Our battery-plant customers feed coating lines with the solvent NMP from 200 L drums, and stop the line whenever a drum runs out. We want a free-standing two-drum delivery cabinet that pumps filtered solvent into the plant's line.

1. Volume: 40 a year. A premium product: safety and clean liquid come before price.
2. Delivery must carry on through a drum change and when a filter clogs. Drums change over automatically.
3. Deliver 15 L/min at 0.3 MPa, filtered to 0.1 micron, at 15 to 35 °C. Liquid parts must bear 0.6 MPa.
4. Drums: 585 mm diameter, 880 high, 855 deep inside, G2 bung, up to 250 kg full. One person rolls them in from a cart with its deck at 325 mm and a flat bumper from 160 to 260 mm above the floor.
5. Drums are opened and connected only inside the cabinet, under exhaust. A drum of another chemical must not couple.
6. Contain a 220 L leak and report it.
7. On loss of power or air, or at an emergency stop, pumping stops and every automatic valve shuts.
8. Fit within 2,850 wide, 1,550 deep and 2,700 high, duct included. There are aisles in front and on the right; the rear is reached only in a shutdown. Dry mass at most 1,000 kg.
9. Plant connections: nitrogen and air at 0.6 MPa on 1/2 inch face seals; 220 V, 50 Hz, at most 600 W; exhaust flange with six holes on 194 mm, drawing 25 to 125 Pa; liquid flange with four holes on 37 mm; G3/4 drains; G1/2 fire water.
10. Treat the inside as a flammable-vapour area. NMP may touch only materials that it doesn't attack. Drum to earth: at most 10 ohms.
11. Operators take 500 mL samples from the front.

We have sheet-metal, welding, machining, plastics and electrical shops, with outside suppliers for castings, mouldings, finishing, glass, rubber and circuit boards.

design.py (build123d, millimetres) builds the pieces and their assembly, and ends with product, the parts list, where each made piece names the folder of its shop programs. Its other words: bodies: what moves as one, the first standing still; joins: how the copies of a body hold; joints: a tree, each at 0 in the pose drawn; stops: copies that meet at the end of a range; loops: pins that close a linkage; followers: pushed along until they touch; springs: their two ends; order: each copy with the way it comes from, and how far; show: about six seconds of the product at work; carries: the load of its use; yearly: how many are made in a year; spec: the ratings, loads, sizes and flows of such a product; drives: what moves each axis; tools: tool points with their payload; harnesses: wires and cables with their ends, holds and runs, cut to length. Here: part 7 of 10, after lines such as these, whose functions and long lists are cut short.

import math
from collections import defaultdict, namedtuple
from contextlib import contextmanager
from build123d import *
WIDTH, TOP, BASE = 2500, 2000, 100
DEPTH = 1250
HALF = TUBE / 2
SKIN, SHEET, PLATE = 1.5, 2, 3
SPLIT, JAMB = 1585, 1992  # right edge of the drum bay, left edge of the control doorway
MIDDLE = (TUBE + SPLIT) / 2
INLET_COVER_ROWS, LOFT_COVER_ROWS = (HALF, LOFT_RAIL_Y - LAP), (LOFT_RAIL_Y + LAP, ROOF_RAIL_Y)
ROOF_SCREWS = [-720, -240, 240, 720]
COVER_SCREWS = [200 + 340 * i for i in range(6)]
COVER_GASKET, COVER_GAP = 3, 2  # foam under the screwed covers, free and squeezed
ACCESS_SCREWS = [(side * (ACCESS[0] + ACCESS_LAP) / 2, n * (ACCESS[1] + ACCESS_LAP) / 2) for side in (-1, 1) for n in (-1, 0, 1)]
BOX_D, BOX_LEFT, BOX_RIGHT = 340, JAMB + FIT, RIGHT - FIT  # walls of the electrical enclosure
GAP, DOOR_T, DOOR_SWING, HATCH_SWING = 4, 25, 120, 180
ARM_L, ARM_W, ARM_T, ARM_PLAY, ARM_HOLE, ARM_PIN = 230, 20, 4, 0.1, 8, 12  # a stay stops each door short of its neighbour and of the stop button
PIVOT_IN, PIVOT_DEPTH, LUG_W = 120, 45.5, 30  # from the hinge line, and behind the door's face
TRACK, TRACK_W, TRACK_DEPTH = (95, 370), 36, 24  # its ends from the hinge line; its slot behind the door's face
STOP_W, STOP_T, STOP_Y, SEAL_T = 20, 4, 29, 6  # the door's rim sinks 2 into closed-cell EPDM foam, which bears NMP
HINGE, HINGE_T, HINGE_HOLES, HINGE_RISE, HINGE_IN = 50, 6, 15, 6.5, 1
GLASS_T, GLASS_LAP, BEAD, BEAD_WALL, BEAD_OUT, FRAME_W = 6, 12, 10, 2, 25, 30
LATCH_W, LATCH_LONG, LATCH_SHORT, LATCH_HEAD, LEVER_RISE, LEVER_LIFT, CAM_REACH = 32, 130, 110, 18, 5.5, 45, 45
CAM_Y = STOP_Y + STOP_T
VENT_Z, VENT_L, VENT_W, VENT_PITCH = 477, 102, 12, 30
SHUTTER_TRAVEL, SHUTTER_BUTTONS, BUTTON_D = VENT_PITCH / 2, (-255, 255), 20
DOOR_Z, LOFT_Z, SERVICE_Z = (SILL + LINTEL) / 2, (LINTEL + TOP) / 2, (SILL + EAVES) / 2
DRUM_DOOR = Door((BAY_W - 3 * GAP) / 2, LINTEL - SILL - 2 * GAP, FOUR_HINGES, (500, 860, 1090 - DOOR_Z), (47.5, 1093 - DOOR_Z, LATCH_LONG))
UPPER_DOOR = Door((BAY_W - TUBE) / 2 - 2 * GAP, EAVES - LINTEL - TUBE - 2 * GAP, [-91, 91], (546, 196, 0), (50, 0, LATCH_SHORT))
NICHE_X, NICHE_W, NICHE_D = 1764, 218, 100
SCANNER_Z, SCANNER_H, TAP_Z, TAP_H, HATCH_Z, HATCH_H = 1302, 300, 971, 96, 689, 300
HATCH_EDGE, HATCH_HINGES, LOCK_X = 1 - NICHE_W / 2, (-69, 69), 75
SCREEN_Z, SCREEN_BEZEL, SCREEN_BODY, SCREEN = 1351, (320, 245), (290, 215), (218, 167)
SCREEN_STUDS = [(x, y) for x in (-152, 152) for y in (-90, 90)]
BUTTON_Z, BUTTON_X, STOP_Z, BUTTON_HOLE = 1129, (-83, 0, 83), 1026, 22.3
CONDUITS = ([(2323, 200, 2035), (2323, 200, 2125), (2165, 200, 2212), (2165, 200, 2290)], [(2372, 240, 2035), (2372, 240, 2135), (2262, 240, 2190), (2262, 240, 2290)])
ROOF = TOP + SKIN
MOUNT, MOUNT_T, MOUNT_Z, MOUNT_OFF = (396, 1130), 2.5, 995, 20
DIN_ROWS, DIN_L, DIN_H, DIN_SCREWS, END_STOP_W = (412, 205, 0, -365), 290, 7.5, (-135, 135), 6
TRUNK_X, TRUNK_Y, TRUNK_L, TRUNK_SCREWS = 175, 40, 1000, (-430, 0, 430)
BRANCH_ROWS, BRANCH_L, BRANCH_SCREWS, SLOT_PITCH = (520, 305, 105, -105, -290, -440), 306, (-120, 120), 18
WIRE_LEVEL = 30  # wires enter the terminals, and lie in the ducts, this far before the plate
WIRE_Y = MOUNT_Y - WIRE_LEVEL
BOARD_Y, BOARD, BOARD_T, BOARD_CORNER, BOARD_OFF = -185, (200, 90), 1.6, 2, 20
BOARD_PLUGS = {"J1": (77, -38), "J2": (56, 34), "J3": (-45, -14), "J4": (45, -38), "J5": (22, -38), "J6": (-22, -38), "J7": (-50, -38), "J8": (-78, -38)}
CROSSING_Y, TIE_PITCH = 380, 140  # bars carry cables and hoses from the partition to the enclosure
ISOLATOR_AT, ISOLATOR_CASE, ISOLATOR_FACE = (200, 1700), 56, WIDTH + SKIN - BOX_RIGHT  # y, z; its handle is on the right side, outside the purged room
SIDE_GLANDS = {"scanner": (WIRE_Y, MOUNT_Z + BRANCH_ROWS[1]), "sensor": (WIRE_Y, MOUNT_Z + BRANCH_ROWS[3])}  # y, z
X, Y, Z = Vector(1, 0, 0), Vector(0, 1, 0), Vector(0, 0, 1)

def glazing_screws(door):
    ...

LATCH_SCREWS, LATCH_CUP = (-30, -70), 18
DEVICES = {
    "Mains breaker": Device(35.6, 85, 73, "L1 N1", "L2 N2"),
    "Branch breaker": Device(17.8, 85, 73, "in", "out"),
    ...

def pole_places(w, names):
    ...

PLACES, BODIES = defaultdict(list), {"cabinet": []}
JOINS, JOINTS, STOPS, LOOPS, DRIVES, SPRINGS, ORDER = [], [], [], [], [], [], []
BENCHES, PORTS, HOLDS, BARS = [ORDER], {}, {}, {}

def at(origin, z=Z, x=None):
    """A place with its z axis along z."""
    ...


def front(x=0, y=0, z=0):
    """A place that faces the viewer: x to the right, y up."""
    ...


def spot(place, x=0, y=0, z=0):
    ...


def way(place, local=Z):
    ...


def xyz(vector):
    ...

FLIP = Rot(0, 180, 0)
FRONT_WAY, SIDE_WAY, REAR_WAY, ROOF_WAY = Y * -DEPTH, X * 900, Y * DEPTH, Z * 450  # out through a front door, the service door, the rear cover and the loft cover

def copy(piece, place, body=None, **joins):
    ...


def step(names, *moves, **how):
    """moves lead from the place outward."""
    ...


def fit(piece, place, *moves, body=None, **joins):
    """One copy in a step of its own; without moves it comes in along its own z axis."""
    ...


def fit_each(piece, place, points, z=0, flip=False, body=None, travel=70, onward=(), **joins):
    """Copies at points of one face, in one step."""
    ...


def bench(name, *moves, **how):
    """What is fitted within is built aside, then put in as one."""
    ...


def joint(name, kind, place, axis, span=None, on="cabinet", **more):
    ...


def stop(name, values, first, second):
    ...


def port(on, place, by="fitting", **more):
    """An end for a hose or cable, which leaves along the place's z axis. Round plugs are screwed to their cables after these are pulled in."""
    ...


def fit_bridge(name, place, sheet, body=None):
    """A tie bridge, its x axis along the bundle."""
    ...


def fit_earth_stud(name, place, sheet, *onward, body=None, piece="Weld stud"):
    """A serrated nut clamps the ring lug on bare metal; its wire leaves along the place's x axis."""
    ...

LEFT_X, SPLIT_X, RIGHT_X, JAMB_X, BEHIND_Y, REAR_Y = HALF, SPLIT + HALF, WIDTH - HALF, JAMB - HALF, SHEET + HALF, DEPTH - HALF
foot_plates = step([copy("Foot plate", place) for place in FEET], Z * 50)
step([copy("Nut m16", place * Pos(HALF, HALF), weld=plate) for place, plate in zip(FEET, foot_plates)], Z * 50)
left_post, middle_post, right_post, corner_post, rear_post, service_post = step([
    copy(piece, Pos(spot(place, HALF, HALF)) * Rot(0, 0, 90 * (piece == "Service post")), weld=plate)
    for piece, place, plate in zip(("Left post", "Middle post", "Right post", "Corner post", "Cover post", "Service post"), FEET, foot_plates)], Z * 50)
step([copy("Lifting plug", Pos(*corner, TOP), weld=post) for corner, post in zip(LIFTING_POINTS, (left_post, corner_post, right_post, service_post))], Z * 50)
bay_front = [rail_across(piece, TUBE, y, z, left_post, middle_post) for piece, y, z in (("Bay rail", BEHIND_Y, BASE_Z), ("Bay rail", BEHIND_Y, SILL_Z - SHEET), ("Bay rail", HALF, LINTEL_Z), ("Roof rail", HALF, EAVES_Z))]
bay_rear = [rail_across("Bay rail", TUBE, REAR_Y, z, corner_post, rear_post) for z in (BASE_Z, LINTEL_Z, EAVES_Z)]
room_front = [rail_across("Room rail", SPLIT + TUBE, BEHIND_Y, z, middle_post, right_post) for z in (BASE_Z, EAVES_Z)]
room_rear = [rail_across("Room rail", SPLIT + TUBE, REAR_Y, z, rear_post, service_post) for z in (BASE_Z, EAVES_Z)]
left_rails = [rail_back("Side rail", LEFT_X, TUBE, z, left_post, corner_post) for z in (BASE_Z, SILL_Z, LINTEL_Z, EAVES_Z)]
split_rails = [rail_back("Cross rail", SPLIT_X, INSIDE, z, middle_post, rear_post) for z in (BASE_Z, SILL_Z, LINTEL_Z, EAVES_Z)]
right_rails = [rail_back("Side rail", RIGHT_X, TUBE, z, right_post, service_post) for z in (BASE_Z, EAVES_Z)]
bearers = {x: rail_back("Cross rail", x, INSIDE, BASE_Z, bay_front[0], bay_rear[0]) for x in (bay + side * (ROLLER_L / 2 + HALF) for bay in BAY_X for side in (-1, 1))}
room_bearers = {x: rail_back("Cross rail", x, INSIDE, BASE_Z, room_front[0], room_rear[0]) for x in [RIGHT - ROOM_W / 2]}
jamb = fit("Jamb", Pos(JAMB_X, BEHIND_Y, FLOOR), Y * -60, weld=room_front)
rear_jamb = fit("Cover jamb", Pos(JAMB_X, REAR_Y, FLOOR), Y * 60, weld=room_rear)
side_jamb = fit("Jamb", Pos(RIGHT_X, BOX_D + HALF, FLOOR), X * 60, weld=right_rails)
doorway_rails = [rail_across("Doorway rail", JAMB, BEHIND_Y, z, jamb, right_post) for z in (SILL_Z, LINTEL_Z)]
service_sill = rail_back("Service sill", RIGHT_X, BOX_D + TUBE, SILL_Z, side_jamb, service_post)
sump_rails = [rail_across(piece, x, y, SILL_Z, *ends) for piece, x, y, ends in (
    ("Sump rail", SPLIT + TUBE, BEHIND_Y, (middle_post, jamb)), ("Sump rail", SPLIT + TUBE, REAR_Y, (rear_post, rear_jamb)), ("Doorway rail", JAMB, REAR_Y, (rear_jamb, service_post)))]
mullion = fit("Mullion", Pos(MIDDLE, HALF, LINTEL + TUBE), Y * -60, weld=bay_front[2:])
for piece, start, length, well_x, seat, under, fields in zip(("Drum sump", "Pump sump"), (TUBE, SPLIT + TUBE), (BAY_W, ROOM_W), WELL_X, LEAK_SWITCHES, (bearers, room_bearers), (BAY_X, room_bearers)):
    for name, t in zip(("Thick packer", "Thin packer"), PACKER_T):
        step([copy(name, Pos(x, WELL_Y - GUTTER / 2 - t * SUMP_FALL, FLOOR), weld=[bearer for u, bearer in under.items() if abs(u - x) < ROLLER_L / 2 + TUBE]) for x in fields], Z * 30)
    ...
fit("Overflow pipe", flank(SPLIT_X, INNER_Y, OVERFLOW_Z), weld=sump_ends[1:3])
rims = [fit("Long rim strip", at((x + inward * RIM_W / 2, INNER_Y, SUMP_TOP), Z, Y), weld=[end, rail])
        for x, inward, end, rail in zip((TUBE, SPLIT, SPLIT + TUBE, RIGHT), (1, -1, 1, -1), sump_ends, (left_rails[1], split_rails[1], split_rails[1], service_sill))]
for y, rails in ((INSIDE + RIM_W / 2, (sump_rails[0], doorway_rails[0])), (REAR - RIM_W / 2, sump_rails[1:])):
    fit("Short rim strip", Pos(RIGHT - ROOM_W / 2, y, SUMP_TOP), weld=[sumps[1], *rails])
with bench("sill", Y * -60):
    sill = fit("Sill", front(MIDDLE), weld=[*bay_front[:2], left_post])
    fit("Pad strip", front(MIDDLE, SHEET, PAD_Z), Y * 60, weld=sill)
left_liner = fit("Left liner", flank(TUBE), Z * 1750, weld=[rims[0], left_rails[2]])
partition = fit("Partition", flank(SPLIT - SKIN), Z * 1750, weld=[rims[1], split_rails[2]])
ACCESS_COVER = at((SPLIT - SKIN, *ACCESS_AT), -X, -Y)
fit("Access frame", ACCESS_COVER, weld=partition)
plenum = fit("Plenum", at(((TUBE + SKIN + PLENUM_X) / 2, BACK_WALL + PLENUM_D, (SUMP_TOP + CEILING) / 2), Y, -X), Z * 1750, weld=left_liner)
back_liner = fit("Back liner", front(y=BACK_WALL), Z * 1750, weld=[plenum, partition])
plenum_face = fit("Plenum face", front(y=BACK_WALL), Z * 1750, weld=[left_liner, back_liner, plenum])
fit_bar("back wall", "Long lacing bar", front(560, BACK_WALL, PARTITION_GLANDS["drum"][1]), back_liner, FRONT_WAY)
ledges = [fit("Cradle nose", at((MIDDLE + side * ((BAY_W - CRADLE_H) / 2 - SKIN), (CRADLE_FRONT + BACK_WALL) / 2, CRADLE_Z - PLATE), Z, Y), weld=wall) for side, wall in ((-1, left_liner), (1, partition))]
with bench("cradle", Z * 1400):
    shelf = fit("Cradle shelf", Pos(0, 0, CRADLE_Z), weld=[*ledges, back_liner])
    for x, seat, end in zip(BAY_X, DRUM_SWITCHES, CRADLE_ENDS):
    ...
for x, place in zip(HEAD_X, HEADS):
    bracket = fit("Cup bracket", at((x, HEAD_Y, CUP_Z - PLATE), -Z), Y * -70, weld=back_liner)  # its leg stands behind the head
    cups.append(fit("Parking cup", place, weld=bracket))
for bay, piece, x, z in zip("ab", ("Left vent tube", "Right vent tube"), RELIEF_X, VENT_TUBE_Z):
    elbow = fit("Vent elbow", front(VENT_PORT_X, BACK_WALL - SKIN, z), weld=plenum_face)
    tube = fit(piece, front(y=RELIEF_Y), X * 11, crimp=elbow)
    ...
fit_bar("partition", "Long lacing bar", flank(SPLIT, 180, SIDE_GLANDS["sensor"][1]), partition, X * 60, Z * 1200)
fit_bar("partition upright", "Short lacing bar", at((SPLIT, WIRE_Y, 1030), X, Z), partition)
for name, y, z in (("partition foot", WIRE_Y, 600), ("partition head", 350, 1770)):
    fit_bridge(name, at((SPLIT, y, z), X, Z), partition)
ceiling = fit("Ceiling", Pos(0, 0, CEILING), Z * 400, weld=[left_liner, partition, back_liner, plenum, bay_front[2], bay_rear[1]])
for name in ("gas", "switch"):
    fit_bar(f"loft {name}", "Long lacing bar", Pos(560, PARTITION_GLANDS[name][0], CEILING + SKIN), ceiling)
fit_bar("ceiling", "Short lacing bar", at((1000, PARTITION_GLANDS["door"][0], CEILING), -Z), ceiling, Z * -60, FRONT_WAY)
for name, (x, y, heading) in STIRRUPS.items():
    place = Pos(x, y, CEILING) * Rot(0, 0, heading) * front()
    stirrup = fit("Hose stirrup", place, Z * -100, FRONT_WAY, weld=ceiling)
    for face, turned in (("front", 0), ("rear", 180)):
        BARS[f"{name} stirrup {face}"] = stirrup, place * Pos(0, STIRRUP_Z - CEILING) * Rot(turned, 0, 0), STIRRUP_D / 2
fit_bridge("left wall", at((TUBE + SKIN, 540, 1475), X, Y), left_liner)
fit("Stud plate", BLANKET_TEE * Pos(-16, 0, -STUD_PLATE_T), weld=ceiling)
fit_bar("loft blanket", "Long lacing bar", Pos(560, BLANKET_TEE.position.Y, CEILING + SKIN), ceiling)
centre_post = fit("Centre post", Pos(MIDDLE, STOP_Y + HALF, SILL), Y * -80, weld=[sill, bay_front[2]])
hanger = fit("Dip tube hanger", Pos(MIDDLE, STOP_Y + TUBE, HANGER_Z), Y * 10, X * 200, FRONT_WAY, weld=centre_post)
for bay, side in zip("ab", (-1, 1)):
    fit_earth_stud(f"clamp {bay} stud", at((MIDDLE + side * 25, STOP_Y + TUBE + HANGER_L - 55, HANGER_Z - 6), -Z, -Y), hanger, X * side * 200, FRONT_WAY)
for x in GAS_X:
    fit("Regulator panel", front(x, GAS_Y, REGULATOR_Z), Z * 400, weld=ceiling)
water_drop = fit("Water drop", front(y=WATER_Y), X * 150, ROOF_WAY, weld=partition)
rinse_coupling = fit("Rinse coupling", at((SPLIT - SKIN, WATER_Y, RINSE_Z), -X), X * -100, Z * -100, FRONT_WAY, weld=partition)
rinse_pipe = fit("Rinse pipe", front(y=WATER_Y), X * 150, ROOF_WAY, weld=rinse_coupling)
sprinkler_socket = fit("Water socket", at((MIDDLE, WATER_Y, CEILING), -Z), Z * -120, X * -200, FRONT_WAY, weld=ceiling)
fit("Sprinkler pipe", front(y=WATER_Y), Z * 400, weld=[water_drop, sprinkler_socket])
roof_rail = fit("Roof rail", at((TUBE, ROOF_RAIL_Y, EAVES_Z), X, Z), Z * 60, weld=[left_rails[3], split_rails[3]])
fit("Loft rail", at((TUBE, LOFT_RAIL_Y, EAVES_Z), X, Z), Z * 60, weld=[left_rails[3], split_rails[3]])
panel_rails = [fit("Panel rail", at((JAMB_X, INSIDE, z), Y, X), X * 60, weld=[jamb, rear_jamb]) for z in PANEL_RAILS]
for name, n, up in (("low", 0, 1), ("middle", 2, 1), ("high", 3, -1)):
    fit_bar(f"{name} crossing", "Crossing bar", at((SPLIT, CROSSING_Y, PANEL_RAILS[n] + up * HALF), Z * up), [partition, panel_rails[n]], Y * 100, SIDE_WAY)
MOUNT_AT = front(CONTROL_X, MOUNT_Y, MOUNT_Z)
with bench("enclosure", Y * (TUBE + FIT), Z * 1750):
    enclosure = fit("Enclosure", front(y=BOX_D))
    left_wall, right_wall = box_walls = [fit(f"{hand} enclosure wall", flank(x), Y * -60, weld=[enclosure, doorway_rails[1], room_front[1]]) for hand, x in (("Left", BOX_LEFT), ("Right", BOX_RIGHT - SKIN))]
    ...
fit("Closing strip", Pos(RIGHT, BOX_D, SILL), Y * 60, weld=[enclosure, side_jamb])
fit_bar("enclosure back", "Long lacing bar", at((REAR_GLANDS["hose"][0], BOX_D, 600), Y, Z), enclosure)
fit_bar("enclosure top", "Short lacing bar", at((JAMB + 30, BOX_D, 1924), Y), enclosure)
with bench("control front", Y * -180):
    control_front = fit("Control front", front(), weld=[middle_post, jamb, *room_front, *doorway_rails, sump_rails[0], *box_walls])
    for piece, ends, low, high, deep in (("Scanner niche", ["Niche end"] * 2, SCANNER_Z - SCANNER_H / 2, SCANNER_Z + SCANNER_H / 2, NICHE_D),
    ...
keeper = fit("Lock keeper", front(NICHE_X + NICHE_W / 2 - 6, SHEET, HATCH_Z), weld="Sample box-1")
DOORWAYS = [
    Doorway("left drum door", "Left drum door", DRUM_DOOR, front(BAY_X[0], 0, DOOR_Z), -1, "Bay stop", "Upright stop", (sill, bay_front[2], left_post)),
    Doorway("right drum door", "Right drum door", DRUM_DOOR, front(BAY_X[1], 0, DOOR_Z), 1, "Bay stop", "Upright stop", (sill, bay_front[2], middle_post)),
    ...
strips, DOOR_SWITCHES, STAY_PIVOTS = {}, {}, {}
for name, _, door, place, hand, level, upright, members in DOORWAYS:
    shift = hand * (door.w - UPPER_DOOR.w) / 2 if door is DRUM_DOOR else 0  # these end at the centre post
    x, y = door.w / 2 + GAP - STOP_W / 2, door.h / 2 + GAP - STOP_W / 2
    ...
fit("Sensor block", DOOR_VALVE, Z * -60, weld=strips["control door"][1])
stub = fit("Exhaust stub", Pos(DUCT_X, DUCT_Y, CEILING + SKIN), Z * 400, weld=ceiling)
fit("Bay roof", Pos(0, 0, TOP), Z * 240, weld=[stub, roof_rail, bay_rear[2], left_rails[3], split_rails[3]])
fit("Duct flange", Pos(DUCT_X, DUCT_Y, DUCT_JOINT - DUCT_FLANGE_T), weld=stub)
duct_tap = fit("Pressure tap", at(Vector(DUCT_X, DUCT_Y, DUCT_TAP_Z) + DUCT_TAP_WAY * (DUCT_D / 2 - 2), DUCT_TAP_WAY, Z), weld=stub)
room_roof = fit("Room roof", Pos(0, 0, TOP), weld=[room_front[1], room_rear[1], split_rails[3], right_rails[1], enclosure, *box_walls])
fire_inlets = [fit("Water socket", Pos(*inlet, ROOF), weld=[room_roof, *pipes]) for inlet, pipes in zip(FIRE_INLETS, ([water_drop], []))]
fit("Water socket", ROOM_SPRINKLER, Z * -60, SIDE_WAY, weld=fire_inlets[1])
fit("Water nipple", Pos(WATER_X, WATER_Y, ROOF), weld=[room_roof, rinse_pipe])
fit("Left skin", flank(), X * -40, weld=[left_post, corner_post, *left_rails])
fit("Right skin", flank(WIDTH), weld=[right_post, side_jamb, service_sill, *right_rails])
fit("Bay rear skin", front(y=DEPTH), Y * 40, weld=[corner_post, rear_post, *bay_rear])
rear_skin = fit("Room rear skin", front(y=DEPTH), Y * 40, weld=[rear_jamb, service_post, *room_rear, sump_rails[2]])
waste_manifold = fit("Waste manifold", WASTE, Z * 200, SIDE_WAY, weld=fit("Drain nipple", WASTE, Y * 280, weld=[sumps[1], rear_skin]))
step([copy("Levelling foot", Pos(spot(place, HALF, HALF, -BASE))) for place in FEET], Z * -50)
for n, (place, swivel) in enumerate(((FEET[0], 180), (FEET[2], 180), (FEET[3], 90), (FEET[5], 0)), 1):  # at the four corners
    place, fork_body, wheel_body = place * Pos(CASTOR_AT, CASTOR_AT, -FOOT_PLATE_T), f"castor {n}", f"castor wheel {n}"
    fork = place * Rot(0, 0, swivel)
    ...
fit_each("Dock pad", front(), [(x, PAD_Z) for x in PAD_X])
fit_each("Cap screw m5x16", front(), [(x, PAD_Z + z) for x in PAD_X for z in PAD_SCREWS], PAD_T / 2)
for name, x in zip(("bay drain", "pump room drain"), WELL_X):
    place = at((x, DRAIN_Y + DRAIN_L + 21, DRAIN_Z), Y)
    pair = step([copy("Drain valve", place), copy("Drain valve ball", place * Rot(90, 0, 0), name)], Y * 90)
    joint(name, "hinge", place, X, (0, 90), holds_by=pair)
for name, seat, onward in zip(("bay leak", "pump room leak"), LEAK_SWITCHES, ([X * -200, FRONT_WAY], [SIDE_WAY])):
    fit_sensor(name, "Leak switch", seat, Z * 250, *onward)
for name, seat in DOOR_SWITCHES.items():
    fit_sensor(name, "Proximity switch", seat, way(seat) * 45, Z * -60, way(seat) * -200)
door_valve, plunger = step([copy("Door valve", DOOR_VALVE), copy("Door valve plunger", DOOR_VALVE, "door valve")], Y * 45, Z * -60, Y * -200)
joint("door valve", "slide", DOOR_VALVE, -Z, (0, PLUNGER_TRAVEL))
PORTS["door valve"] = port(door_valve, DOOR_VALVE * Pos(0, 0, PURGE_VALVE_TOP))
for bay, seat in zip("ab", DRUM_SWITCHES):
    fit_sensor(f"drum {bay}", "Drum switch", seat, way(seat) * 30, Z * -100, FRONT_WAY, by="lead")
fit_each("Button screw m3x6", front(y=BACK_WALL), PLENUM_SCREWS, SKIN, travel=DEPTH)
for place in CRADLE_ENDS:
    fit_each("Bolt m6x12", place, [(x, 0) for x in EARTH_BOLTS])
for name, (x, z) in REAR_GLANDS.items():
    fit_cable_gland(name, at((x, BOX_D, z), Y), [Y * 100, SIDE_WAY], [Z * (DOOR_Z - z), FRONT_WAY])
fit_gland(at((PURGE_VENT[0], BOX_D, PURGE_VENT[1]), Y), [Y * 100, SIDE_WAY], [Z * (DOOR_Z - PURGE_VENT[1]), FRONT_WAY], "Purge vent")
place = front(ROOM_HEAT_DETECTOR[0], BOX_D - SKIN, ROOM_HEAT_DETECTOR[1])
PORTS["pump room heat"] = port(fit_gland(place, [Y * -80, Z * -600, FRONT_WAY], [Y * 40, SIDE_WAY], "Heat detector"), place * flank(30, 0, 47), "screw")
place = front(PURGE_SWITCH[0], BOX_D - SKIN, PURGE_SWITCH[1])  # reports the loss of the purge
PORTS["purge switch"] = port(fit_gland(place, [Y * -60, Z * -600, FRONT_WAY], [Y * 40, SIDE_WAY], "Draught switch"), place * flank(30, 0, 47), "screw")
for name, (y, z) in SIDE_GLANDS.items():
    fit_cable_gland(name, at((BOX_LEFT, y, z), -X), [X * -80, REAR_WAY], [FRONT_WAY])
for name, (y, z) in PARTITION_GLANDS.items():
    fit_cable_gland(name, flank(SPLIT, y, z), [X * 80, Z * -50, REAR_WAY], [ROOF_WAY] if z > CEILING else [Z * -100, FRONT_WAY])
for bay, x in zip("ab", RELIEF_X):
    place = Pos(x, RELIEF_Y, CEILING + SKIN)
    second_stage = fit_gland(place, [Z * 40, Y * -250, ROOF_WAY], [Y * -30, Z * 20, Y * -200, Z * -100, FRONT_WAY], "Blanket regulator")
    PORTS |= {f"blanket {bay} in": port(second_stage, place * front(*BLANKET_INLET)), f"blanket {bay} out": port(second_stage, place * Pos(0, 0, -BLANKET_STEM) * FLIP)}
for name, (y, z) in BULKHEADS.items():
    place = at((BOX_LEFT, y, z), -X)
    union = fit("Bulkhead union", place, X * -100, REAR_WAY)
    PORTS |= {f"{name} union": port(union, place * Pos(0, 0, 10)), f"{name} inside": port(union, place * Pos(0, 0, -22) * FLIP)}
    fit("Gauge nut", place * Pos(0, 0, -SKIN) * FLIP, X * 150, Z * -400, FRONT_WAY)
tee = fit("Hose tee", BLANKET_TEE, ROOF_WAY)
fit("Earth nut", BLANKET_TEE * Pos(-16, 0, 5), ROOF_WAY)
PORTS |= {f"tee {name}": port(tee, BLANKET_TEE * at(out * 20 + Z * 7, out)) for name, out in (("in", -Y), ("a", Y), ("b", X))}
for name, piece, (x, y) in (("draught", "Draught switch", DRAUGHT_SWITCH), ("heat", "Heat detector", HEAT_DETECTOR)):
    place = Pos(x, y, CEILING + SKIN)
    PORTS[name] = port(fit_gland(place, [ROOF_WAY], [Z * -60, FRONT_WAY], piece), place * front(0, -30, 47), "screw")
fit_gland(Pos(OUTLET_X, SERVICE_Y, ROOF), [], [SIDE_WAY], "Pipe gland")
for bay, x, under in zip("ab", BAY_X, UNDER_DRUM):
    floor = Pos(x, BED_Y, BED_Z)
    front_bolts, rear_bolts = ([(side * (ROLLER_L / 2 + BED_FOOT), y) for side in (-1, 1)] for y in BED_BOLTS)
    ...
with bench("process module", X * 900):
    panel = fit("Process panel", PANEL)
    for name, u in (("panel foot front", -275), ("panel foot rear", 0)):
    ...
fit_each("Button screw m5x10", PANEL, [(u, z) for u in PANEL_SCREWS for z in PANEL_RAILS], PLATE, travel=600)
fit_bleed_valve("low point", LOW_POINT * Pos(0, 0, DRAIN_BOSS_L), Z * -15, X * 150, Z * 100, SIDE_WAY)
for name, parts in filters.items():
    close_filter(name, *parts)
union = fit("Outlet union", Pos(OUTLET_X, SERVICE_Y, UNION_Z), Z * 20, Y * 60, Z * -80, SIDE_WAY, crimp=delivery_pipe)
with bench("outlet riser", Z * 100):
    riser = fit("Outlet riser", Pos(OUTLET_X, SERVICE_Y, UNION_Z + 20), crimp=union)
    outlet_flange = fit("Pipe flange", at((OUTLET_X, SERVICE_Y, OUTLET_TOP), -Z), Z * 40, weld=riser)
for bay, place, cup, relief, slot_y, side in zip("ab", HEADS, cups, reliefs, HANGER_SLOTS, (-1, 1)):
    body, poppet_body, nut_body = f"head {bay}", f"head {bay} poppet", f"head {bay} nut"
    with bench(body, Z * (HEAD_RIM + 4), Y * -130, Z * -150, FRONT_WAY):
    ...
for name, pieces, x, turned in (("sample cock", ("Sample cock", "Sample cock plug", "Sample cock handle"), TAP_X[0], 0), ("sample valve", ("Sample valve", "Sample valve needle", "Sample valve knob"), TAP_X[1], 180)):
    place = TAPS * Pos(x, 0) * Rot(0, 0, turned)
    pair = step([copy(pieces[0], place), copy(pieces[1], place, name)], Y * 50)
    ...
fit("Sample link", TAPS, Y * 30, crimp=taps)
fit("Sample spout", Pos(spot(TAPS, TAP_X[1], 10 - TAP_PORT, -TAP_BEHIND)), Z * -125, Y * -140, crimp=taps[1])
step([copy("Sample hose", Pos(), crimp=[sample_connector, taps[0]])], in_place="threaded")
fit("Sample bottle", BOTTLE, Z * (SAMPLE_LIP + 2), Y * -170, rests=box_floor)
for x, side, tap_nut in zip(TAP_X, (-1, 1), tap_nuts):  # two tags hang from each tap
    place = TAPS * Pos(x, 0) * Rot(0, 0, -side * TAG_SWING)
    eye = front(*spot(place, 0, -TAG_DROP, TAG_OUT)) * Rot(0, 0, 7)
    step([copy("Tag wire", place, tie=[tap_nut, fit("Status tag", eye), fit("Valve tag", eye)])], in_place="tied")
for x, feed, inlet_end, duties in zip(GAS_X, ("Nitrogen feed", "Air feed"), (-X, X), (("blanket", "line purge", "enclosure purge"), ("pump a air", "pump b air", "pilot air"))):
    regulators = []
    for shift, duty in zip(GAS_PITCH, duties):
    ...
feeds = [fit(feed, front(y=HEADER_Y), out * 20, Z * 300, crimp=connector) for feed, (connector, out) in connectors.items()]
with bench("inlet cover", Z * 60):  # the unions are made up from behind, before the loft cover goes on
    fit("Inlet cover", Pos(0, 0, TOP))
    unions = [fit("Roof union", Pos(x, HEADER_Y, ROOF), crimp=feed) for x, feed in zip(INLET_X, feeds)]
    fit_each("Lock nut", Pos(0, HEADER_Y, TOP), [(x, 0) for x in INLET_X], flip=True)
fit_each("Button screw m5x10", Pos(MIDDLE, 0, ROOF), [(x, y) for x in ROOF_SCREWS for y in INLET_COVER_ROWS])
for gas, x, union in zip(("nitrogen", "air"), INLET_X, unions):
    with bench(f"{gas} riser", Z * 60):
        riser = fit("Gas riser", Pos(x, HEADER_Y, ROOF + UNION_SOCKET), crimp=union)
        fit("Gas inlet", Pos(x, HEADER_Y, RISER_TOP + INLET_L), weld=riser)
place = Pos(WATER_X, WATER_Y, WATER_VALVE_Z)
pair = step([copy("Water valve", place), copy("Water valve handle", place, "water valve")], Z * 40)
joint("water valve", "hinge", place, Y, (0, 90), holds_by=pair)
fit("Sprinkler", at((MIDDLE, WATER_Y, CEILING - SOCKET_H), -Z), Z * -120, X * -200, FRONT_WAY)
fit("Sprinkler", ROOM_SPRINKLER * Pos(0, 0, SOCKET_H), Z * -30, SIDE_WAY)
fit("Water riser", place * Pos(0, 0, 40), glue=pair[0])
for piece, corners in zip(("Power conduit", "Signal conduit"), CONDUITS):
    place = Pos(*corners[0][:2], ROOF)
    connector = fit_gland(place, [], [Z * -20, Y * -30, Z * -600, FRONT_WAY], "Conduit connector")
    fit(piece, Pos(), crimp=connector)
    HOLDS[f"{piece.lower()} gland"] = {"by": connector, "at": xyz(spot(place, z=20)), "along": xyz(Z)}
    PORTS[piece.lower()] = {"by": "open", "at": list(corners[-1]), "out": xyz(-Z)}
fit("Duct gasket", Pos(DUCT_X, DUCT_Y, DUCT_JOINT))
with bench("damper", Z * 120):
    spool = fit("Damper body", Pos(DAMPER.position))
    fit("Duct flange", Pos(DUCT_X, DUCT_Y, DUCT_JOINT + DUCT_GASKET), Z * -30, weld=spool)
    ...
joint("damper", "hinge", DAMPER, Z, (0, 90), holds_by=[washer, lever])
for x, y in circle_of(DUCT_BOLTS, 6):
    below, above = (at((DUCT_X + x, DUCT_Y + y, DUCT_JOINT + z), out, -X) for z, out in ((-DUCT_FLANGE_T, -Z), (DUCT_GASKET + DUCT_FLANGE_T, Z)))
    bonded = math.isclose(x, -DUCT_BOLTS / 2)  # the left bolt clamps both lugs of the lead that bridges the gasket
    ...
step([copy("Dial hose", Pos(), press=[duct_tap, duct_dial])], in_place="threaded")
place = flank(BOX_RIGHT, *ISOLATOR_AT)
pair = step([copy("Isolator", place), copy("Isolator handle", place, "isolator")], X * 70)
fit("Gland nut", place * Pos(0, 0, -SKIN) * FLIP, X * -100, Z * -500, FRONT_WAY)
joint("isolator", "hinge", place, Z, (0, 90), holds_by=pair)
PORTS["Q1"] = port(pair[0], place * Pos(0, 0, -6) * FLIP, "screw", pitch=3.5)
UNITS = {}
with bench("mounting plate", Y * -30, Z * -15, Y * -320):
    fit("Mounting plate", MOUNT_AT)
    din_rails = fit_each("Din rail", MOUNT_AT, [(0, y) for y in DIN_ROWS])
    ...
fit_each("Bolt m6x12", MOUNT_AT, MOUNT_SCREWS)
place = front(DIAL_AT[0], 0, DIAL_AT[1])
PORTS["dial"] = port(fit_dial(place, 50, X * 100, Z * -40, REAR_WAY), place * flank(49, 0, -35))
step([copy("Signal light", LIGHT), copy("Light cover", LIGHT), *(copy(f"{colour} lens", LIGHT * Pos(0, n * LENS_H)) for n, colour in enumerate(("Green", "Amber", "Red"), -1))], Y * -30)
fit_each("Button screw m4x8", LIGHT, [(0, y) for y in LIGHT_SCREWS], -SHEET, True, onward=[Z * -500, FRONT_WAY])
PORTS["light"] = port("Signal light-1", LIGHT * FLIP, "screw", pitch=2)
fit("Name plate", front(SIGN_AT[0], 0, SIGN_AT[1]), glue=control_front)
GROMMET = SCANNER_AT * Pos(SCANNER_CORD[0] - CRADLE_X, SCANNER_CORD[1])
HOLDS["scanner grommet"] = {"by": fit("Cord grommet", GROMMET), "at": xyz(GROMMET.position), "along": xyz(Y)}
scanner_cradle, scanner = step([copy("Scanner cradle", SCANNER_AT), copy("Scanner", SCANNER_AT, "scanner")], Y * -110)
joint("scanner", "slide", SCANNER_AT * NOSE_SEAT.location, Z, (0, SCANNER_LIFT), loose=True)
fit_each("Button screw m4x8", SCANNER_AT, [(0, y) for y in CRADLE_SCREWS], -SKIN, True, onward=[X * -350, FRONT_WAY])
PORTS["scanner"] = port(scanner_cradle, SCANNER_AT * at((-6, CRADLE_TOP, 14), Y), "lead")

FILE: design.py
for piece, z in (("Access gasket", (COVER_GAP - COVER_GASKET) / 2), ("Access cover", COVER_GAP)):
    fit(piece, ACCESS_COVER * Pos(0, 0, STOP_T + z), X * -150, FRONT_WAY)
fit_each("Button screw m5x10", ACCESS_COVER, ACCESS_SCREWS, STOP_T + COVER_GAP + SHEET, travel=150, onward=[FRONT_WAY])


# ---------------------------------------------------------------- doors
def fit_cam(place, piece, body):
    cam = fit(piece, place, way(place) * -20, body=body)
    fit("Cam screw", place * Pos(0, 0, -PLATE) * FLIP, body=body)
    return cam


def fit_latch(name, door, place, hand, turned):
    """turned: how far the handle stands from locked; a turned handle is also lifted."""
    inset, z, length = door.latch
    size, turn_body, lift_body = "Long" if length == LATCH_LONG else "Short", f"{name} latch", f"{name} handle"
    lifted = LEVER_LIFT if turned else 0
    seat = place * Pos(hand * (inset - door.w / 2), z + length / 2 - LATCH_HEAD)
    spindle_at = seat * Rot(0, 0, hand * turned)
    pivot = spindle_at * Pos(0, 0, LEVER_RISE)
    housing, spindle, lever = step([copy(f"{size} latch housing", seat, name), copy(f"{size} latch spindle", spindle_at, turn_body), copy(f"{size} latch lever", pivot * Rot(-lifted, 0, 0), lift_body)], way(seat) * 50)
    fit("Latch stirrup", seat * Pos(0, sum(LATCH_SCREWS) / 2, -LATCH_CUP - SHEET) * FLIP, body=name)
    fit_each("Button screw m4x8", seat, [(0, y) for y in LATCH_SCREWS], -LATCH_CUP - SHEET, True, name)
    fit_cam(spindle_at * Pos(0, 0, -CAM_Y) * Rot(0, 0, 90 + 90 * hand), "Latch cam", turn_body)
    joint(turn_body, "hinge", seat, Z * hand, (-turned, 90 - turned), name, holds_by=[housing, spindle], **({} if turned else {"after": {lift_body: LEVER_LIFT}}))
    joint(lift_body, "hinge", pivot, -X, (-lifted, LEVER_LIFT - lifted), turn_body, holds_by=[spindle, lever], **({"after": {turn_body: -turned}} if turned else {}))
    return {lift_body: LEVER_LIFT - lifted, turn_body: 90 - turned}


def fit_hinges(name, place, edge, hand, heights):
    """Hinges on the line x = edge."""
    for y in heights:
        hinge = place * Pos(edge, y) * Rot(0, 0, 90 + 90 * hand)
        step([copy("Hinge frame leaf", hinge), copy("Hinge door leaf", hinge, name)], way(place) * 30)


def screw_leaves(place, x, heights, body=None):
    fit_each("Hinge screw", place, [(x, y + side * HINGE_HOLES) for y in heights for side in (-1, 1)], HINGE_T, body=body)


def hang(name, place, edge, hand, swing, after):
    joint(name, "hinge", place * Pos(edge, 0, HINGE_RISE), Y * hand, (0, swing), after=after)

def carried_by(body):
    """The copies that move with a body."""
    return BODIES[body] + [name for child in JOINTS if child["on"] == body for name in carried_by(child["moves"])]


def fit_stay(name, hand, pan):
    """The arm turns under a lug on the frame; its pin runs in the door's track until the slot ends."""
    body, pivot = f"{name} stay", STAY_PIVOTS[name]
    arm_at = pivot * Pos(0, 0, -ARM_PLAY) * Rot(0, 0, hand * math.degrees(math.asin((PIVOT_DEPTH - TRACK_DEPTH) / ARM_L)))
    level = -4 * ARM_PLAY - 1.5 * ARM_T
    track_at = pivot * at((-PIVOT_IN, hand * PIVOT_DEPTH, level), Z * -hand)
    track = fit("Stay track", track_at, way(track_at, Y) * 60, body=name, weld=pan)
    pin = fit("Stay pin", arm_at * Pos(ARM_L, 0), Z * -20, way(track_at, Y) * 60, body=body)
    fit("Stay arm", arm_at, Z * 6, way(track_at, Y) * 60, body=body, weld=pin)
    joint(body, "hinge", pivot, Z)
    LOOPS.append({"between": [name, body], "type": "slot", "at": xyz(spot(arm_at, ARM_L, 0, level)), "axis": xyz(Z), "along": xyz(way(pivot, X))})
    stop(name, [DOOR_SWING], pin, track)


def fit_shutter(name, place, pan):
    vent, body = place * Pos(0, VENT_Z - DOOR_Z), name.replace("drum door", "shutter")
    with bench(body, way(place) * -40):
        shutter = fit("Shutter", vent * Pos(0, 0, -SKIN), body=body)
        fit("Weld stud", vent * Pos(0, 0, -SKIN), body=body, weld=shutter)
    buttons = fit_each("Shutter button", vent, [(x, 0) for x in SHUTTER_BUTTONS], -SKIN, True, name, weld=pan)
    washer = fit("Washer m6", vent, body=body)
    fit("Wing nut", vent * Pos(0, 0, 1.6) * Rot(0, 0, 60), body=body)
    joint(body, "slide", vent, X, (0, SHUTTER_TRAVEL), name, holds_by=[washer, pan])
    stop(body, [0, SHUTTER_TRAVEL], shutter, buttons[0])


def fit_controls(name, place):
    screen = place * Pos(0, SCREEN_Z - DOOR_Z)
    bezel = copy("Touch panel", screen, name)
    step([bezel, copy("Touch screen", screen, name, glue=bezel)], Y * -60)
    fit_each("Nut m4", screen, SCREEN_STUDS, -SKIN, True, name)
    lamp, buzzer, reset = (place * Pos(x, BUTTON_Z - DOOR_Z) for x in BUTTON_X)
    mushroom = place * Pos(0, STOP_Z - DOOR_Z)
    PORTS["screen"] = port(bezel, screen * Pos(70, -80, -50) * FLIP, "pluggable 5.08 3")
    PORTS["screen link"] = port(bezel, screen * Pos(120, -60, -50) * FLIP, "RJ45")
    PORTS["lamp"] = port(step([copy("Power lamp", lamp, name), copy("Power lamp lens", lamp, name)], Y * -60)[0], lamp * Pos(0, 0, -40) * FLIP, "ferrule", pitch=6)
    PORTS["buzzer"] = port(fit("Buzzer", buzzer, body=name), buzzer * Pos(0, 0, -40) * FLIP, "ferrule", pitch=6)
    fit("Stop guard", mushroom, body=name)
    for body, fixed, moving, seat, travel in (("reset", "Reset button", "Reset button cap", reset, 3), ("emergency stop", "Stop button", "Stop button head", mushroom, 5)):
        pair = step([copy(fixed, seat, name), copy(moving, seat, body)], Y * -90)
        PORTS[body] = port(pair[0], seat * Pos(0, 0, -47) * FLIP, "ferrule", pitch=3.6)
        joint(body, "slide", seat, -Z, (0, travel), name, holds_by=pair)
        stop(body, [0, travel], *pair[::-1])
    step([copy("Button nut", seat * Pos(0, 0, -SKIN) * FLIP, name) for seat in (lamp, buzzer, reset, mushroom)], Y * 60)


UNLATCHED = {}
for name, piece, door, place, hand, *_ in DOORWAYS:
    out = way(place)
    seal = fit("Drum door seal" if door is DRUM_DOOR else f"{piece} seal", place * Pos(0, 0, -STOP_Y), glue=strips[name])
    edge = hand * (door.w / 2 - HINGE_IN)
    hooked = {"at": xyz(spot(place, hand * (HALF - door.w / 2), 0, -CAM_Y)), "axis": xyz(way(place, Y * -hand)), "angle": 4}  # the cam goes behind its strip first
    with bench(name, way(place, X * hand) * HALF, out * 150, turn=hooked):
        pan = fit(piece, place * Rot(0, 0, 180 * (door is UPPER_DOOR and hand > 0)), body=name)
        strip = fit("Short hinge strip" if door is UPPER_DOOR else "Long hinge strip", place * Pos(edge - hand * HINGE_HOLES, 0, -SKIN), out * -40, body=name, weld=pan)
        fit_earth_stud(f"{name} stud", place * at((edge - hand * HINGE_HOLES, 0, -SKIN - STOP_T), -Z, X * -hand + Y), strip, body=name)
        fit_stay(name, hand, pan)
        if door is DRUM_DOOR:
            fit_shutter(name, place, pan)
        if door.window:
            glazing, size = place * Pos(0, door.window[2], -SKIN), "Small" if door is UPPER_DOOR else "Large"
            fit(f"{size} pane bead", glazing * Pos(0, 0, -BEAD / 2), out * -70, body=name, weld=pan)
            glass_at = glazing * Pos(0, 0, (GLASS_T - BEAD) / 2)
            with bench(f"{name} pane", out * -40):
                glass = step([copy(f"{size} pane", glass_at, name), copy(f"{size} pane mesh", glass_at, name)], out * -40)[0]
                step([copy(f"{size} pane gasket", glass_at, name, glue=[glass, pan])], in_place="wound")  # a self-adhesive strip, led round the edge and butted at the top
            fit(f"{size} pane frame", glazing * Pos(0, 0, -BEAD), out * -40, body=name)
            fit_each("Button screw m4x8", glazing, glazing_screws(door), -BEAD - SHEET, True, name)
        else:
            for tag, z in (("door foot", 900), ("door middle", 1075)):
                fit_bridge(tag, place * at((130, z - DOOR_Z, -SKIN), -Z, Y), pan, name)
            fit_controls(name, place)
        UNLATCHED[name] = fit_latch(name, door, place, hand, 55 if name == "right upper door" else 0)
    fit_hinges(name, place, edge, hand, door.hinges)
    screw_leaves(place, edge + hand * HINGE_HOLES, door.hinges)
    screw_leaves(place, edge - hand * HINGE_HOLES, door.hinges, name)
    hang(name, place, edge, hand, DOOR_SWING, UNLATCHED[name])
    step([copy("Shoulder screw", STAY_PIVOTS[name] * FLIP)], Z * -25, out * 100, aside=dict.fromkeys(carried_by(name), xyz(out * 300)))  # with the door open
    stop(name, [0], pan, seal)

HATCH = front(NICHE_X, 0, HATCH_Z)
LOCK = HATCH * Pos(LOCK_X, 0)
with bench("hatch", X * -9, Y * -40, turn={"at": xyz(spot(HATCH, -HATCH_EDGE, 0, -SHEET)), "axis": xyz(Z), "angle": 2}):
    hatch = fit("Hatch", HATCH, body="hatch")
    fit("Hatch hinge strip", HATCH * Pos(HATCH_EDGE + HINGE_HOLES, 0, -SHEET), Y * 30, body="hatch", weld=hatch)
    pair = step([copy("Lock barrel", LOCK, "hatch"), copy("Lock plug", LOCK, "hatch lock")], Y * -30)
    fit("Lock nut", LOCK * Pos(0, 0, -SHEET) * FLIP, body="hatch")
    fit_cam(LOCK * Pos(0, 0, -16), "Lock cam", "hatch lock")
    fit_hinges("hatch", HATCH, HATCH_EDGE, -1, HATCH_HINGES)
    screw_leaves(HATCH, HATCH_EDGE + HINGE_HOLES, HATCH_HINGES, "hatch")
screw_leaves(HATCH, HATCH_EDGE - HINGE_HOLES, HATCH_HINGES)
hang("hatch", HATCH, HATCH_EDGE, -1, HATCH_SWING, {"hatch lock": 90})
joint("hatch lock", "hinge", LOCK, Z, (0, 90), "hatch", holds_by=pair)
stop("hatch", [0], hatch, keeper)

fit("Loft cover", Pos(0, 0, TOP), Z * 60)
fit_each("Button screw m5x10", Pos(MIDDLE, 0, ROOF), [(x, y) for x in ROOF_SCREWS for y in LOFT_COVER_ROWS])
fit("Rear cover gasket", front(y=DEPTH + (COVER_GAP - COVER_GASKET) / 2), Y * 40)
fit("Rear cover", front(y=DEPTH + COVER_GAP), Y * 40)
fit_each("Button screw m5x10", front(y=DEPTH + COVER_GAP + SKIN), [(x, z) for x in (SPLIT_X, JAMB_X) for z in COVER_SCREWS], flip=True)


# Supplies
#   220 V 50 Hz, 10 A: power conduit, isolator Q1 with its padlockable handle outside, residual-current breaker F1, supply G1; earth to the enclosure's studs, XE, G1 and every door.
#   24 V, limited to 3 A: G1, breaker F2, X24; to the controller A1 to A3, isolators B1 to B5, safety relay K1, board, screen and power lamp; back by X0, which is bonded to XE.
#   24 V, limited to 1 A, cut by K1: G1, breaker F3, K1 contact 13-14, board J1; to the twelve valve and pump solenoids. The two limits add up to less than G1's 4.2 A.
#   Air, 0.6 MPa: roof inlet, dump valve, header, three regulators. K1's valve output holds the dump valve open; when it drops, pumps and pilots are exhausted.
#   Nitrogen, 0.6 MPa: roof inlet, padlockable valve, filter, header, three regulators; a second stage at each drum. The enclosure's purge passes a 0.9 orifice and the door valve, and leaves by its relief vent into the exhausted pump room.
# Loads and inputs
#   Ten valve pilots: A2, board U1 and U2, J3, 12-core cable, island; 4 mm hoses to the actuators. Two pump solenoids: A2, U2, J4 and J5.
#   Four door, two drum, two leak and two empty sensors: blue cables, B1 to B5, A1 inputs 1 to 10.
#   Nitrogen and air switches: J6 and J7, A2. Draught switch: J8, K1, A2 input 14. Purge switch: K1, A2 input 15. Flow meter and pressure transmitter, both encapsulated: A3.
#   Signal light, buzzer, reset lamp, scanner and screen: A1. Stop button (two channels) and reset: K1, which reports to A1 input 11.
#   These too drop K1, without the controller: both heat detectors, both leak switches (B5), service door (B4), lost purge (so also the control door), lost exhaust (after 10 min, which spans a drum change),
#   and the end of A1's heartbeat RUN, by which the controller trips it too.
HARNESSES = []
PLUG_LENGTHS = {"M12 4": 40, "ferrule": 5, "ring M6": 11, "ring M8": 11, "RJ45": 22, "D-sub 15": 34, "pluggable 5.08 3": 10}
PLUGS = {ref: {"board": board, "ref": ref} for ref in BOARD_PLUGS}


def on_plate(x, y, z=WIRE_LEVEL):
    return spot(MOUNT_AT, x, y, z)


def rounded(corners, radius):
    """Points on a line through the corners that is bent at that radius, where its legs are long enough."""
    points = [corners[0]]
    for n, (before, corner, after) in enumerate(zip(corners, corners[1:], corners[2:]), 3):
        back, onward = before - corner, after - corner
        half = math.radians(180 - back.get_angle(onward)) / 2
        if half > 0.02:
            cut = min(radius * math.tan(half), (points[-1] - corner).length, onward.length / (1 if n == len(corners) else 2))
            start, end = corner + back.normalized() * cut, corner + onward.normalized() * cut
            points += [start, (start + end + corner * 2 * math.cos(half)) / (2 + 2 * math.cos(half)), end]
    return [*points, corners[-1]]

class Harness:
    def __init__(self, name):
        self.ends, self.holds, self.runs, self.wires, self.cables = {}, {}, [], [], []
        HARNESSES.append({"name": name, **vars(self)})
        self.tied = {}

    def breakout(self, place, along):
        name = f"y{len(self.holds) + 1}"
        self.holds[name] = {"at": xyz(place), "along": xyz(along)}
        return name

    def ties(self, bar, places=(0,), d=5):
        """Ties along a bar or on a bridge; d: the bundle's diameter, or one for each tie."""
        holder, place, radius = BARS[bar]
        for x, across in zip(places, d if isinstance(d, list) else [d] * len(places)):
            self.holds[f"{bar} {x}"] = {"tie": holder, "at": xyz(spot(place, x, 0, radius + across / 2 + 0.2)), "along": xyz(way(place, X))}
            self.tied[f"{bar} {x}"] = bar, x, across
        return [f"{bar} {x}" for x in places]

    def ties_between(self, first, second):
        """Further ties at even steps, where a run follows one bar from the first to the second."""
        if not all(isinstance(name, str) and name in self.tied for name in (first, second)):
            return []
        (bar, start, d), (other, end, onward) = self.tied[first], self.tied[second]
        count = math.ceil(abs(end - start) / TIE_PITCH) if bar == other else 0
        return self.ties(bar, [round(start + (end - start) * n / count) for n in range(1, count)], min(d, onward))

    def stop(self, name):
        """Where the free length starts at an end or hold, and the ways in which it may leave."""
        if name in HOLDS:
            self.holds[name] = HOLDS[name]
        if name in self.holds:
            along = Vector(self.holds[name]["along"])
            return Vector(self.holds[name]["at"]), (along, -along)
        end = self.ends[name] = (PORTS | PLUGS)[name]
        if name in PLUGS:
            (x, y), upright = BOARD_PLUGS[name], name in ("J2", "J3")
            return (on_plate(x, BOARD_Y + y, BOARD_OFF + 20), (-Y,)) if upright else (on_plate(x, BOARD_Y + y - 10, BOARD_OFF + 7), (-Z,))
        return Vector(end["at"]) + Vector(end["out"]) * PLUG_LENGTHS.get(end["by"], 0), (Vector(end["out"]),)

    def run(self, *via, radius=30, **how):
        """via: ends and holds in turn, and the corners between them."""
        via = [via[0], *(item for pair in zip(via, via[1:]) for item in (*self.ties_between(*pair), pair[1]))]
        named, laid = [n for n, item in enumerate(via) if isinstance(item, str)], [via[0]]
        for first, last in zip(named, named[1:]):
            (start, leaving), (end, arriving) = self.stop(via[first]), self.stop(via[last])
            corners = [start, *map(Vector, via[first + 1:last]), end]
            leads = [self.lead(via[n], here, toward, ways, radius) for n, here, toward, ways in ((first, start, corners[1], leaving), (last, end, corners[-2], arriving))]
            points = rounded([start, *leads[0], *corners[1:-1], *leads[1], end], radius)
            length = sum((b - a).length for a, b in zip(points, points[1:]))
            laid += [math.ceil(1.01 * length), *([round(v, 1) for v in b] for a, b in zip(points, points[1:-1]) if min((b - a).length, (b - end).length) > 2), via[last]]
        self.runs.append({"via": laid, **how})
        return points

    def hang(self, stops, spans):
        """A hose that droops from each stop to the next; it is cut to the smooth curve through the points of that span."""
        laid = [stops[0]]
        for first, last, through in zip(stops, stops[1:], spans):
            (start, leaving), (end, arriving) = self.stop(first), self.stop(last)
            points = [start, *map(Vector, through), end]
            curve = Spline(*points, tangents=(max(leaving, key=(points[1] - start).dot), -max(arriving, key=(points[-2] - end).dot)), tangent_scalars=(1, 1))
            count = math.ceil(curve.length / 30)
            laid += [math.ceil(curve.length + 0.5), *([round(v, 1) for v in curve @ (n / count)] for n in range(1, count)), last]
        self.runs.append({"via": laid})

    def dress(self, *via, radius=SLOT_PITCH, springy=False):
        """Wires that are bent by hand. A springy cable keeps that shape only along a duct."""
        points = self.run(*via, radius=radius)
        if springy and (points[-1] - points[0]).length < 2 * DUCT_EXIT:
            return
        steps = [(a + (b - a) * (n + 0.5) / 20, (b - a).length) for a, b in zip(points, points[1:]) for n in range(20)]
        for duct, (piece, place) in zip(ducts, DUCTS):
            plane, length = Plane(place), TRUNK_L if piece == "Long duct" else BRANCH_L
            room = ((plane.x_dir, length / 2), (plane.y_dir, HALF), (plane.z_dir, 2 * WIRE_LEVEL))
            within = sum(weight for p, weight in steps if all(abs((p - plane.origin).dot(axis)) < reach for axis, reach in room))
            if within > 0.52 * sum(weight for _, weight in steps):
                self.runs[-1]["in"] = duct
        if "in" in self.runs[-1] or not springy:
            self.runs[-1]["dressed"] = True

    @staticmethod
    def lead(name, here, toward, ways, radius):
        """The corner at which a run turns away from a stop, unless it leaves in line."""
        out, reach = max(ways, key=(toward - here).dot), radius + 22 * name.endswith("gland")
        return [] if out.get_angle(toward - here) < 2 else [here + out * min(reach, 0.4 * (toward - here).length)]

    def wire(self, net, start, end, size="0.5 mm2 blue", amps=0.1):
        self.wires.append([net, start, end, size, amps])

    def cable(self, kind, d, start, end, *cores):
        self.cables.append({"kind": kind, "d": d, "from": start, "to": end, **({"cores": cores} if cores else {})})

    def hose(self, start, end, d=6, clear=4):
        """All are PFA, which NMP doesn't attack."""
        self.cable(f"PFA hose {d}x{clear}", d, start, end)


# ---------------------------------------------------------------- on the mounting plate: ferrules and ducts
DUCT_EXIT = 34  # from a duct's middle to where its wires turn toward their terminals
DROPS = defaultdict(list)  # for each branch duct, the ends that it serves and where they lie along it


def terminals(tag, names):
    """An end on neighbouring terminals of a unit; gives its pins."""
    unit, device, x, y = UNITS[tag]
    names = names.split()
    side = 1 if names[0] in device.above.split() else -1
    poles, edge, end = dict(pole_places(device.w, device.above if side > 0 else device.below)), y + side * device.h / 2, f"{tag} {names[0]}"
    middle = x + (poles[names[0]] + poles[names[-1]]) / 2
    PORTS[end] = port(unit, at(on_plate(middle, edge), Z * side), "ferrule", pins={name: xyz(on_plate(x + poles[name], edge)) for name in names})
    DROPS[min(BRANCH_ROWS, key=lambda row: abs(row - edge))].append((middle, end))
    return [f"{end}.{name}" for name in names]


def field_cable(harness, kind, d, start, pins, tag, names, amps=0.1):
    """A cable from those pins of a sensor or lamp to terminals of a unit."""
    end = terminals(tag, names)[0].partition(".")[0]
    harness.cable(kind, d, start, end, *([f"{tag} {name}", pin, name, colour, amps] for pin, name, colour in zip(pins, names.split(), ("brown", "blue", "black", "white"))))


def nearest_slot(x):
    return SLOT_PITCH * round(x / SLOT_PITCH)


def lay_duct(harness, row, feed, side=1):
    """Leads a harness from feed, on that side, along a branch duct, and out through the slot that is nearest to each end."""
    drops = sorted(((nearest_slot(x), end) for x, end in DROPS.pop(row)), reverse=side > 0)
    for n, (x, end) in enumerate(drops):
        if n < len(drops) - 1 and (n == 0 or x != drops[n - 1][0]):
            fork = harness.breakout(on_plate(x + side * SLOT_PITCH, row), X)
            harness.dress(*feed, fork)
            feed = [fork]
        up = math.copysign(1, harness.stop(end)[0].Z - MOUNT_Z - row)
        harness.dress(*feed, on_plate(x, row), on_plate(x, row + up * DUCT_EXIT), end, springy=any(cable["to"] == end for cable in harness.cables))


EARTH, PLUS, MAINS = "2.5 mm2 green-yellow flex", "0.75 mm2 red", ("1.5 mm2 brown 600 V", "1.5 mm2 blue 600 V")
incomer = Harness("Mains inlet")
for n, (net, pin, size) in enumerate(zip("LN", terminals("F1", "L1 N1"), MAINS), 1):
    incomer.wire(net, f"power conduit.{n}", f"Q1.{n}", size, 2.3)
    incomer.wire(f"{net}1", f"Q1.{n + 2}", pin, size, 2.3)
incomer.wire("PE", "power conduit.3", "mains stud.1", EARTH, 0)
mains_fork = incomer.breakout((JAMB + 50, BOX_D - 12, 1690), Z)
roof_fork = incomer.breakout((*CONDUITS[0][0][:2], 1900), Z)
incomer.run("power conduit", *CONDUITS[0][2:0:-1], "power conduit gland", roof_fork, radius=70)
incomer.dress(roof_fork, (CONDUITS[0][0][0], *ISOLATOR_AT), "Q1", radius=45)
incomer.dress(roof_fork, (JAMB + 50, BOX_D - 12, 1850), *incomer.ties("mains", d=7), mains_fork, radius=45)
incomer.run(mains_fork, "mains stud")
lay_duct(incomer, BRANCH_ROWS[0], [mains_fork, (JAMB + 50, WIRE_Y, MOUNT_Z + BRANCH_ROWS[0])], -1)

row = BRANCH_ROWS[2]
for n in range(1, 6):
    signals = Harness(f"Isolator {n} outputs")
    for a, b in zip(terminals(f"B{n}", "O1 O2"), terminals("A1", f"I{2 * n - 1} I{2 * n}")):
        signals.wire(b.partition(".")[2], a, b)
    (x, below), (_, above) = DROPS.pop(row)
    signals.dress(below, *(on_plate(nearest_slot(x), row + side * DUCT_EXIT) for side in (-1, 1)), above)

cord = Harness("Scanner cord")
field_cable(cord, "4x0.25 black cable", 4.5, "scanner", "1234", "A1", "S+ S0 RX TX", 0.21)
lay_duct(cord, BRANCH_ROWS[1], ["scanner gland"], -1)
cord.run("scanner gland", (GROMMET.position.X, *SIDE_GLANDS["scanner"]), "scanner grommet")
cord.run("scanner grommet", "scanner", radius=25)

control = Harness("Control")
*supply_in, supply_earth = terminals("G1", "L2 N2 PE")
for net, a, b, size in zip(("L2", "N2"), terminals("F1", "L2 N2"), supply_in, MAINS):
    control.wire(net, a, b, size, 2.3)
for a, b in zip(terminals("XE", "1 2"), ("plate stud.1", supply_earth)):
    control.wire("PE", a, b, EARTH, 0)

*supply_out, supply_return = terminals("G1", "V1 V2 0V")
relay_in, *stop_loop = terminals("K1", "13 S11 S12 S21 S22 S33 S34")
relay_out, report_in, report_out, *relay_coil = terminals("K1", "14 23 24 A1 A2")
report, *controller_in = terminals("A1", "I11 L+ M")
for a, tag in zip(supply_out, ("F2", "F3")):
    control.wire("+24V0", a, *terminals(tag, "in"), PLUS, 2.5)
control.wire("0V", supply_return, *terminals("X0", "9"), "1.5 mm2 dark blue", 3)
control.wire("0V>PE", *terminals("X0", "11"), *terminals("XE", "3"), EARTH, 0)
control.wire("+24V", *terminals("F2", "out"), *terminals("X24", "9"), PLUS, 2.5)
control.wire("+24V1", *terminals("F3", "out"), relay_in, PLUS, 0.4)
control.wire("+24VS", relay_out, "J1.3", PLUS, 0.4)
control.wire("SAFE", report_out, report)
LOADS = (controller_in, terminals("A2", "L+ M"), terminals("B0", "+ 0"), relay_coil, ("J1.1", "J1.2"), ("screen.1", "screen.2"), ("lamp.1", "lamp.2"), (report_in, "buzzer.2"), terminals("A3", "L+ M"))
for plus, minus, load in zip(*(terminals(tag, "1 2 3 4 5 6 7 8") + terminals(tag, "10") for tag in ("X24", "X0")), LOADS):
    control.wire("+24V", plus, load[0], "0.5 mm2 red", 0.6)
    control.wire("0V", minus, load[1], "0.5 mm2 dark blue", 0.6)
control.wire("0V", "buzzer.2", "reset.4", "0.5 mm2 dark blue")
*alarms, heartbeat = terminals("A1", "HORN LAMP RUN")
purge_report, draught_trip, draught_report, *trips = terminals("K1", "P2 D1 D2 L1 L2 DOOR RUN")
for net, a, b in zip(("LEAK1", "LEAK2", "DOOR", "RUN"), [*terminals("B5", "R1 R2"), *terminals("B4", "R2"), heartbeat], trips):
    control.wire(net, a, b)
control.wire("I15", purge_report, *terminals("A2", "I15"))
for a, b in zip([*stop_loop, *alarms], [*(f"emergency stop.{n}" for n in range(1, 5)), "reset.1", "reset.2", "buzzer.1", "reset.3"]):
    control.wire(a.partition(".")[2], a, b)
MODULE_PINS = DEVICES["Digital module"].below.split()
for n, pin in enumerate((pin for first in (0, 5, 10) for pin in terminals("A2", " ".join(MODULE_PINS[first:first + 5]))), 1):
    control.wire(pin.partition(".")[2], pin, draught_report if pin.endswith("I14") else f"J2.{n}", "0.25 mm2 white", 0.01)
control.wire("I14", f"J2.{len(MODULE_PINS)}", draught_trip, "0.25 mm2 white", 0.01)
field_cable(control, "4x0.25 cable", 4.5, "light", "1234", "A1", "RED AMBER GREEN COM")
field_cable(control, "3x0.25 cable", 4.2, "flow", "134", "A3", "F+ F0 FLOW")
field_cable(control, "2x0.25 cable", 4, "pressure", "13", "A3", "P+ PRESSURE")
COIL_PINS, MAKE_PINS = "43", "14"  # on M12 sockets: a solenoid by ISO 20401, a make contact by IEC 60947-5-2
field_cable(control, "2x0.25 cable", 4, "dump", COIL_PINS, "K1", "Q+ Q0")
for start, tag, names in (("heat", "K1", "T1 T2"), ("pump room heat", "K1", "T3 T4"), ("purge switch", "K1", "P+ P1")):
    field_cable(control, "2x0.25 cable", 4, start, "12", tag, names)
for ref, start, poles, nets in (("J4", "pump a solenoid", COIL_PINS, ("+24VS", "V11")), ("J5", "pump b solenoid", COIL_PINS, ("+24VS", "V12")),
                                ("J6", "nitrogen feed", MAKE_PINS, ("+24VF", "I12")), ("J7", "air feed", MAKE_PINS, ("+24VF", "I13")), ("J8", "draught", "12", ("+24VF", "I14"))):
    control.cable("2x0.25 cable", 4, start, ref, [nets[0], poles[0], "1", "brown", 0.1], [nets[1], poles[1], "2", "blue", 0.1])
    DROPS[BRANCH_ROWS[4]].append((BOARD_PLUGS[ref][0], ref))
DROPS[BRANCH_ROWS[4]].append((BOARD_PLUGS["J1"][0], "J1"))
unit, device, x, y = UNITS["A1"]
PORTS |= {name: port(unit, MOUNT_AT * Pos(x + u, y, DIN_H + device.d - 5), "RJ45", keyed="labelled; either port serves") for name, u in (("plant port", -20), ("screen port", 20))}
control.cable("Cat6 flexible patch cable", 4.5, "screen port", "screen link")
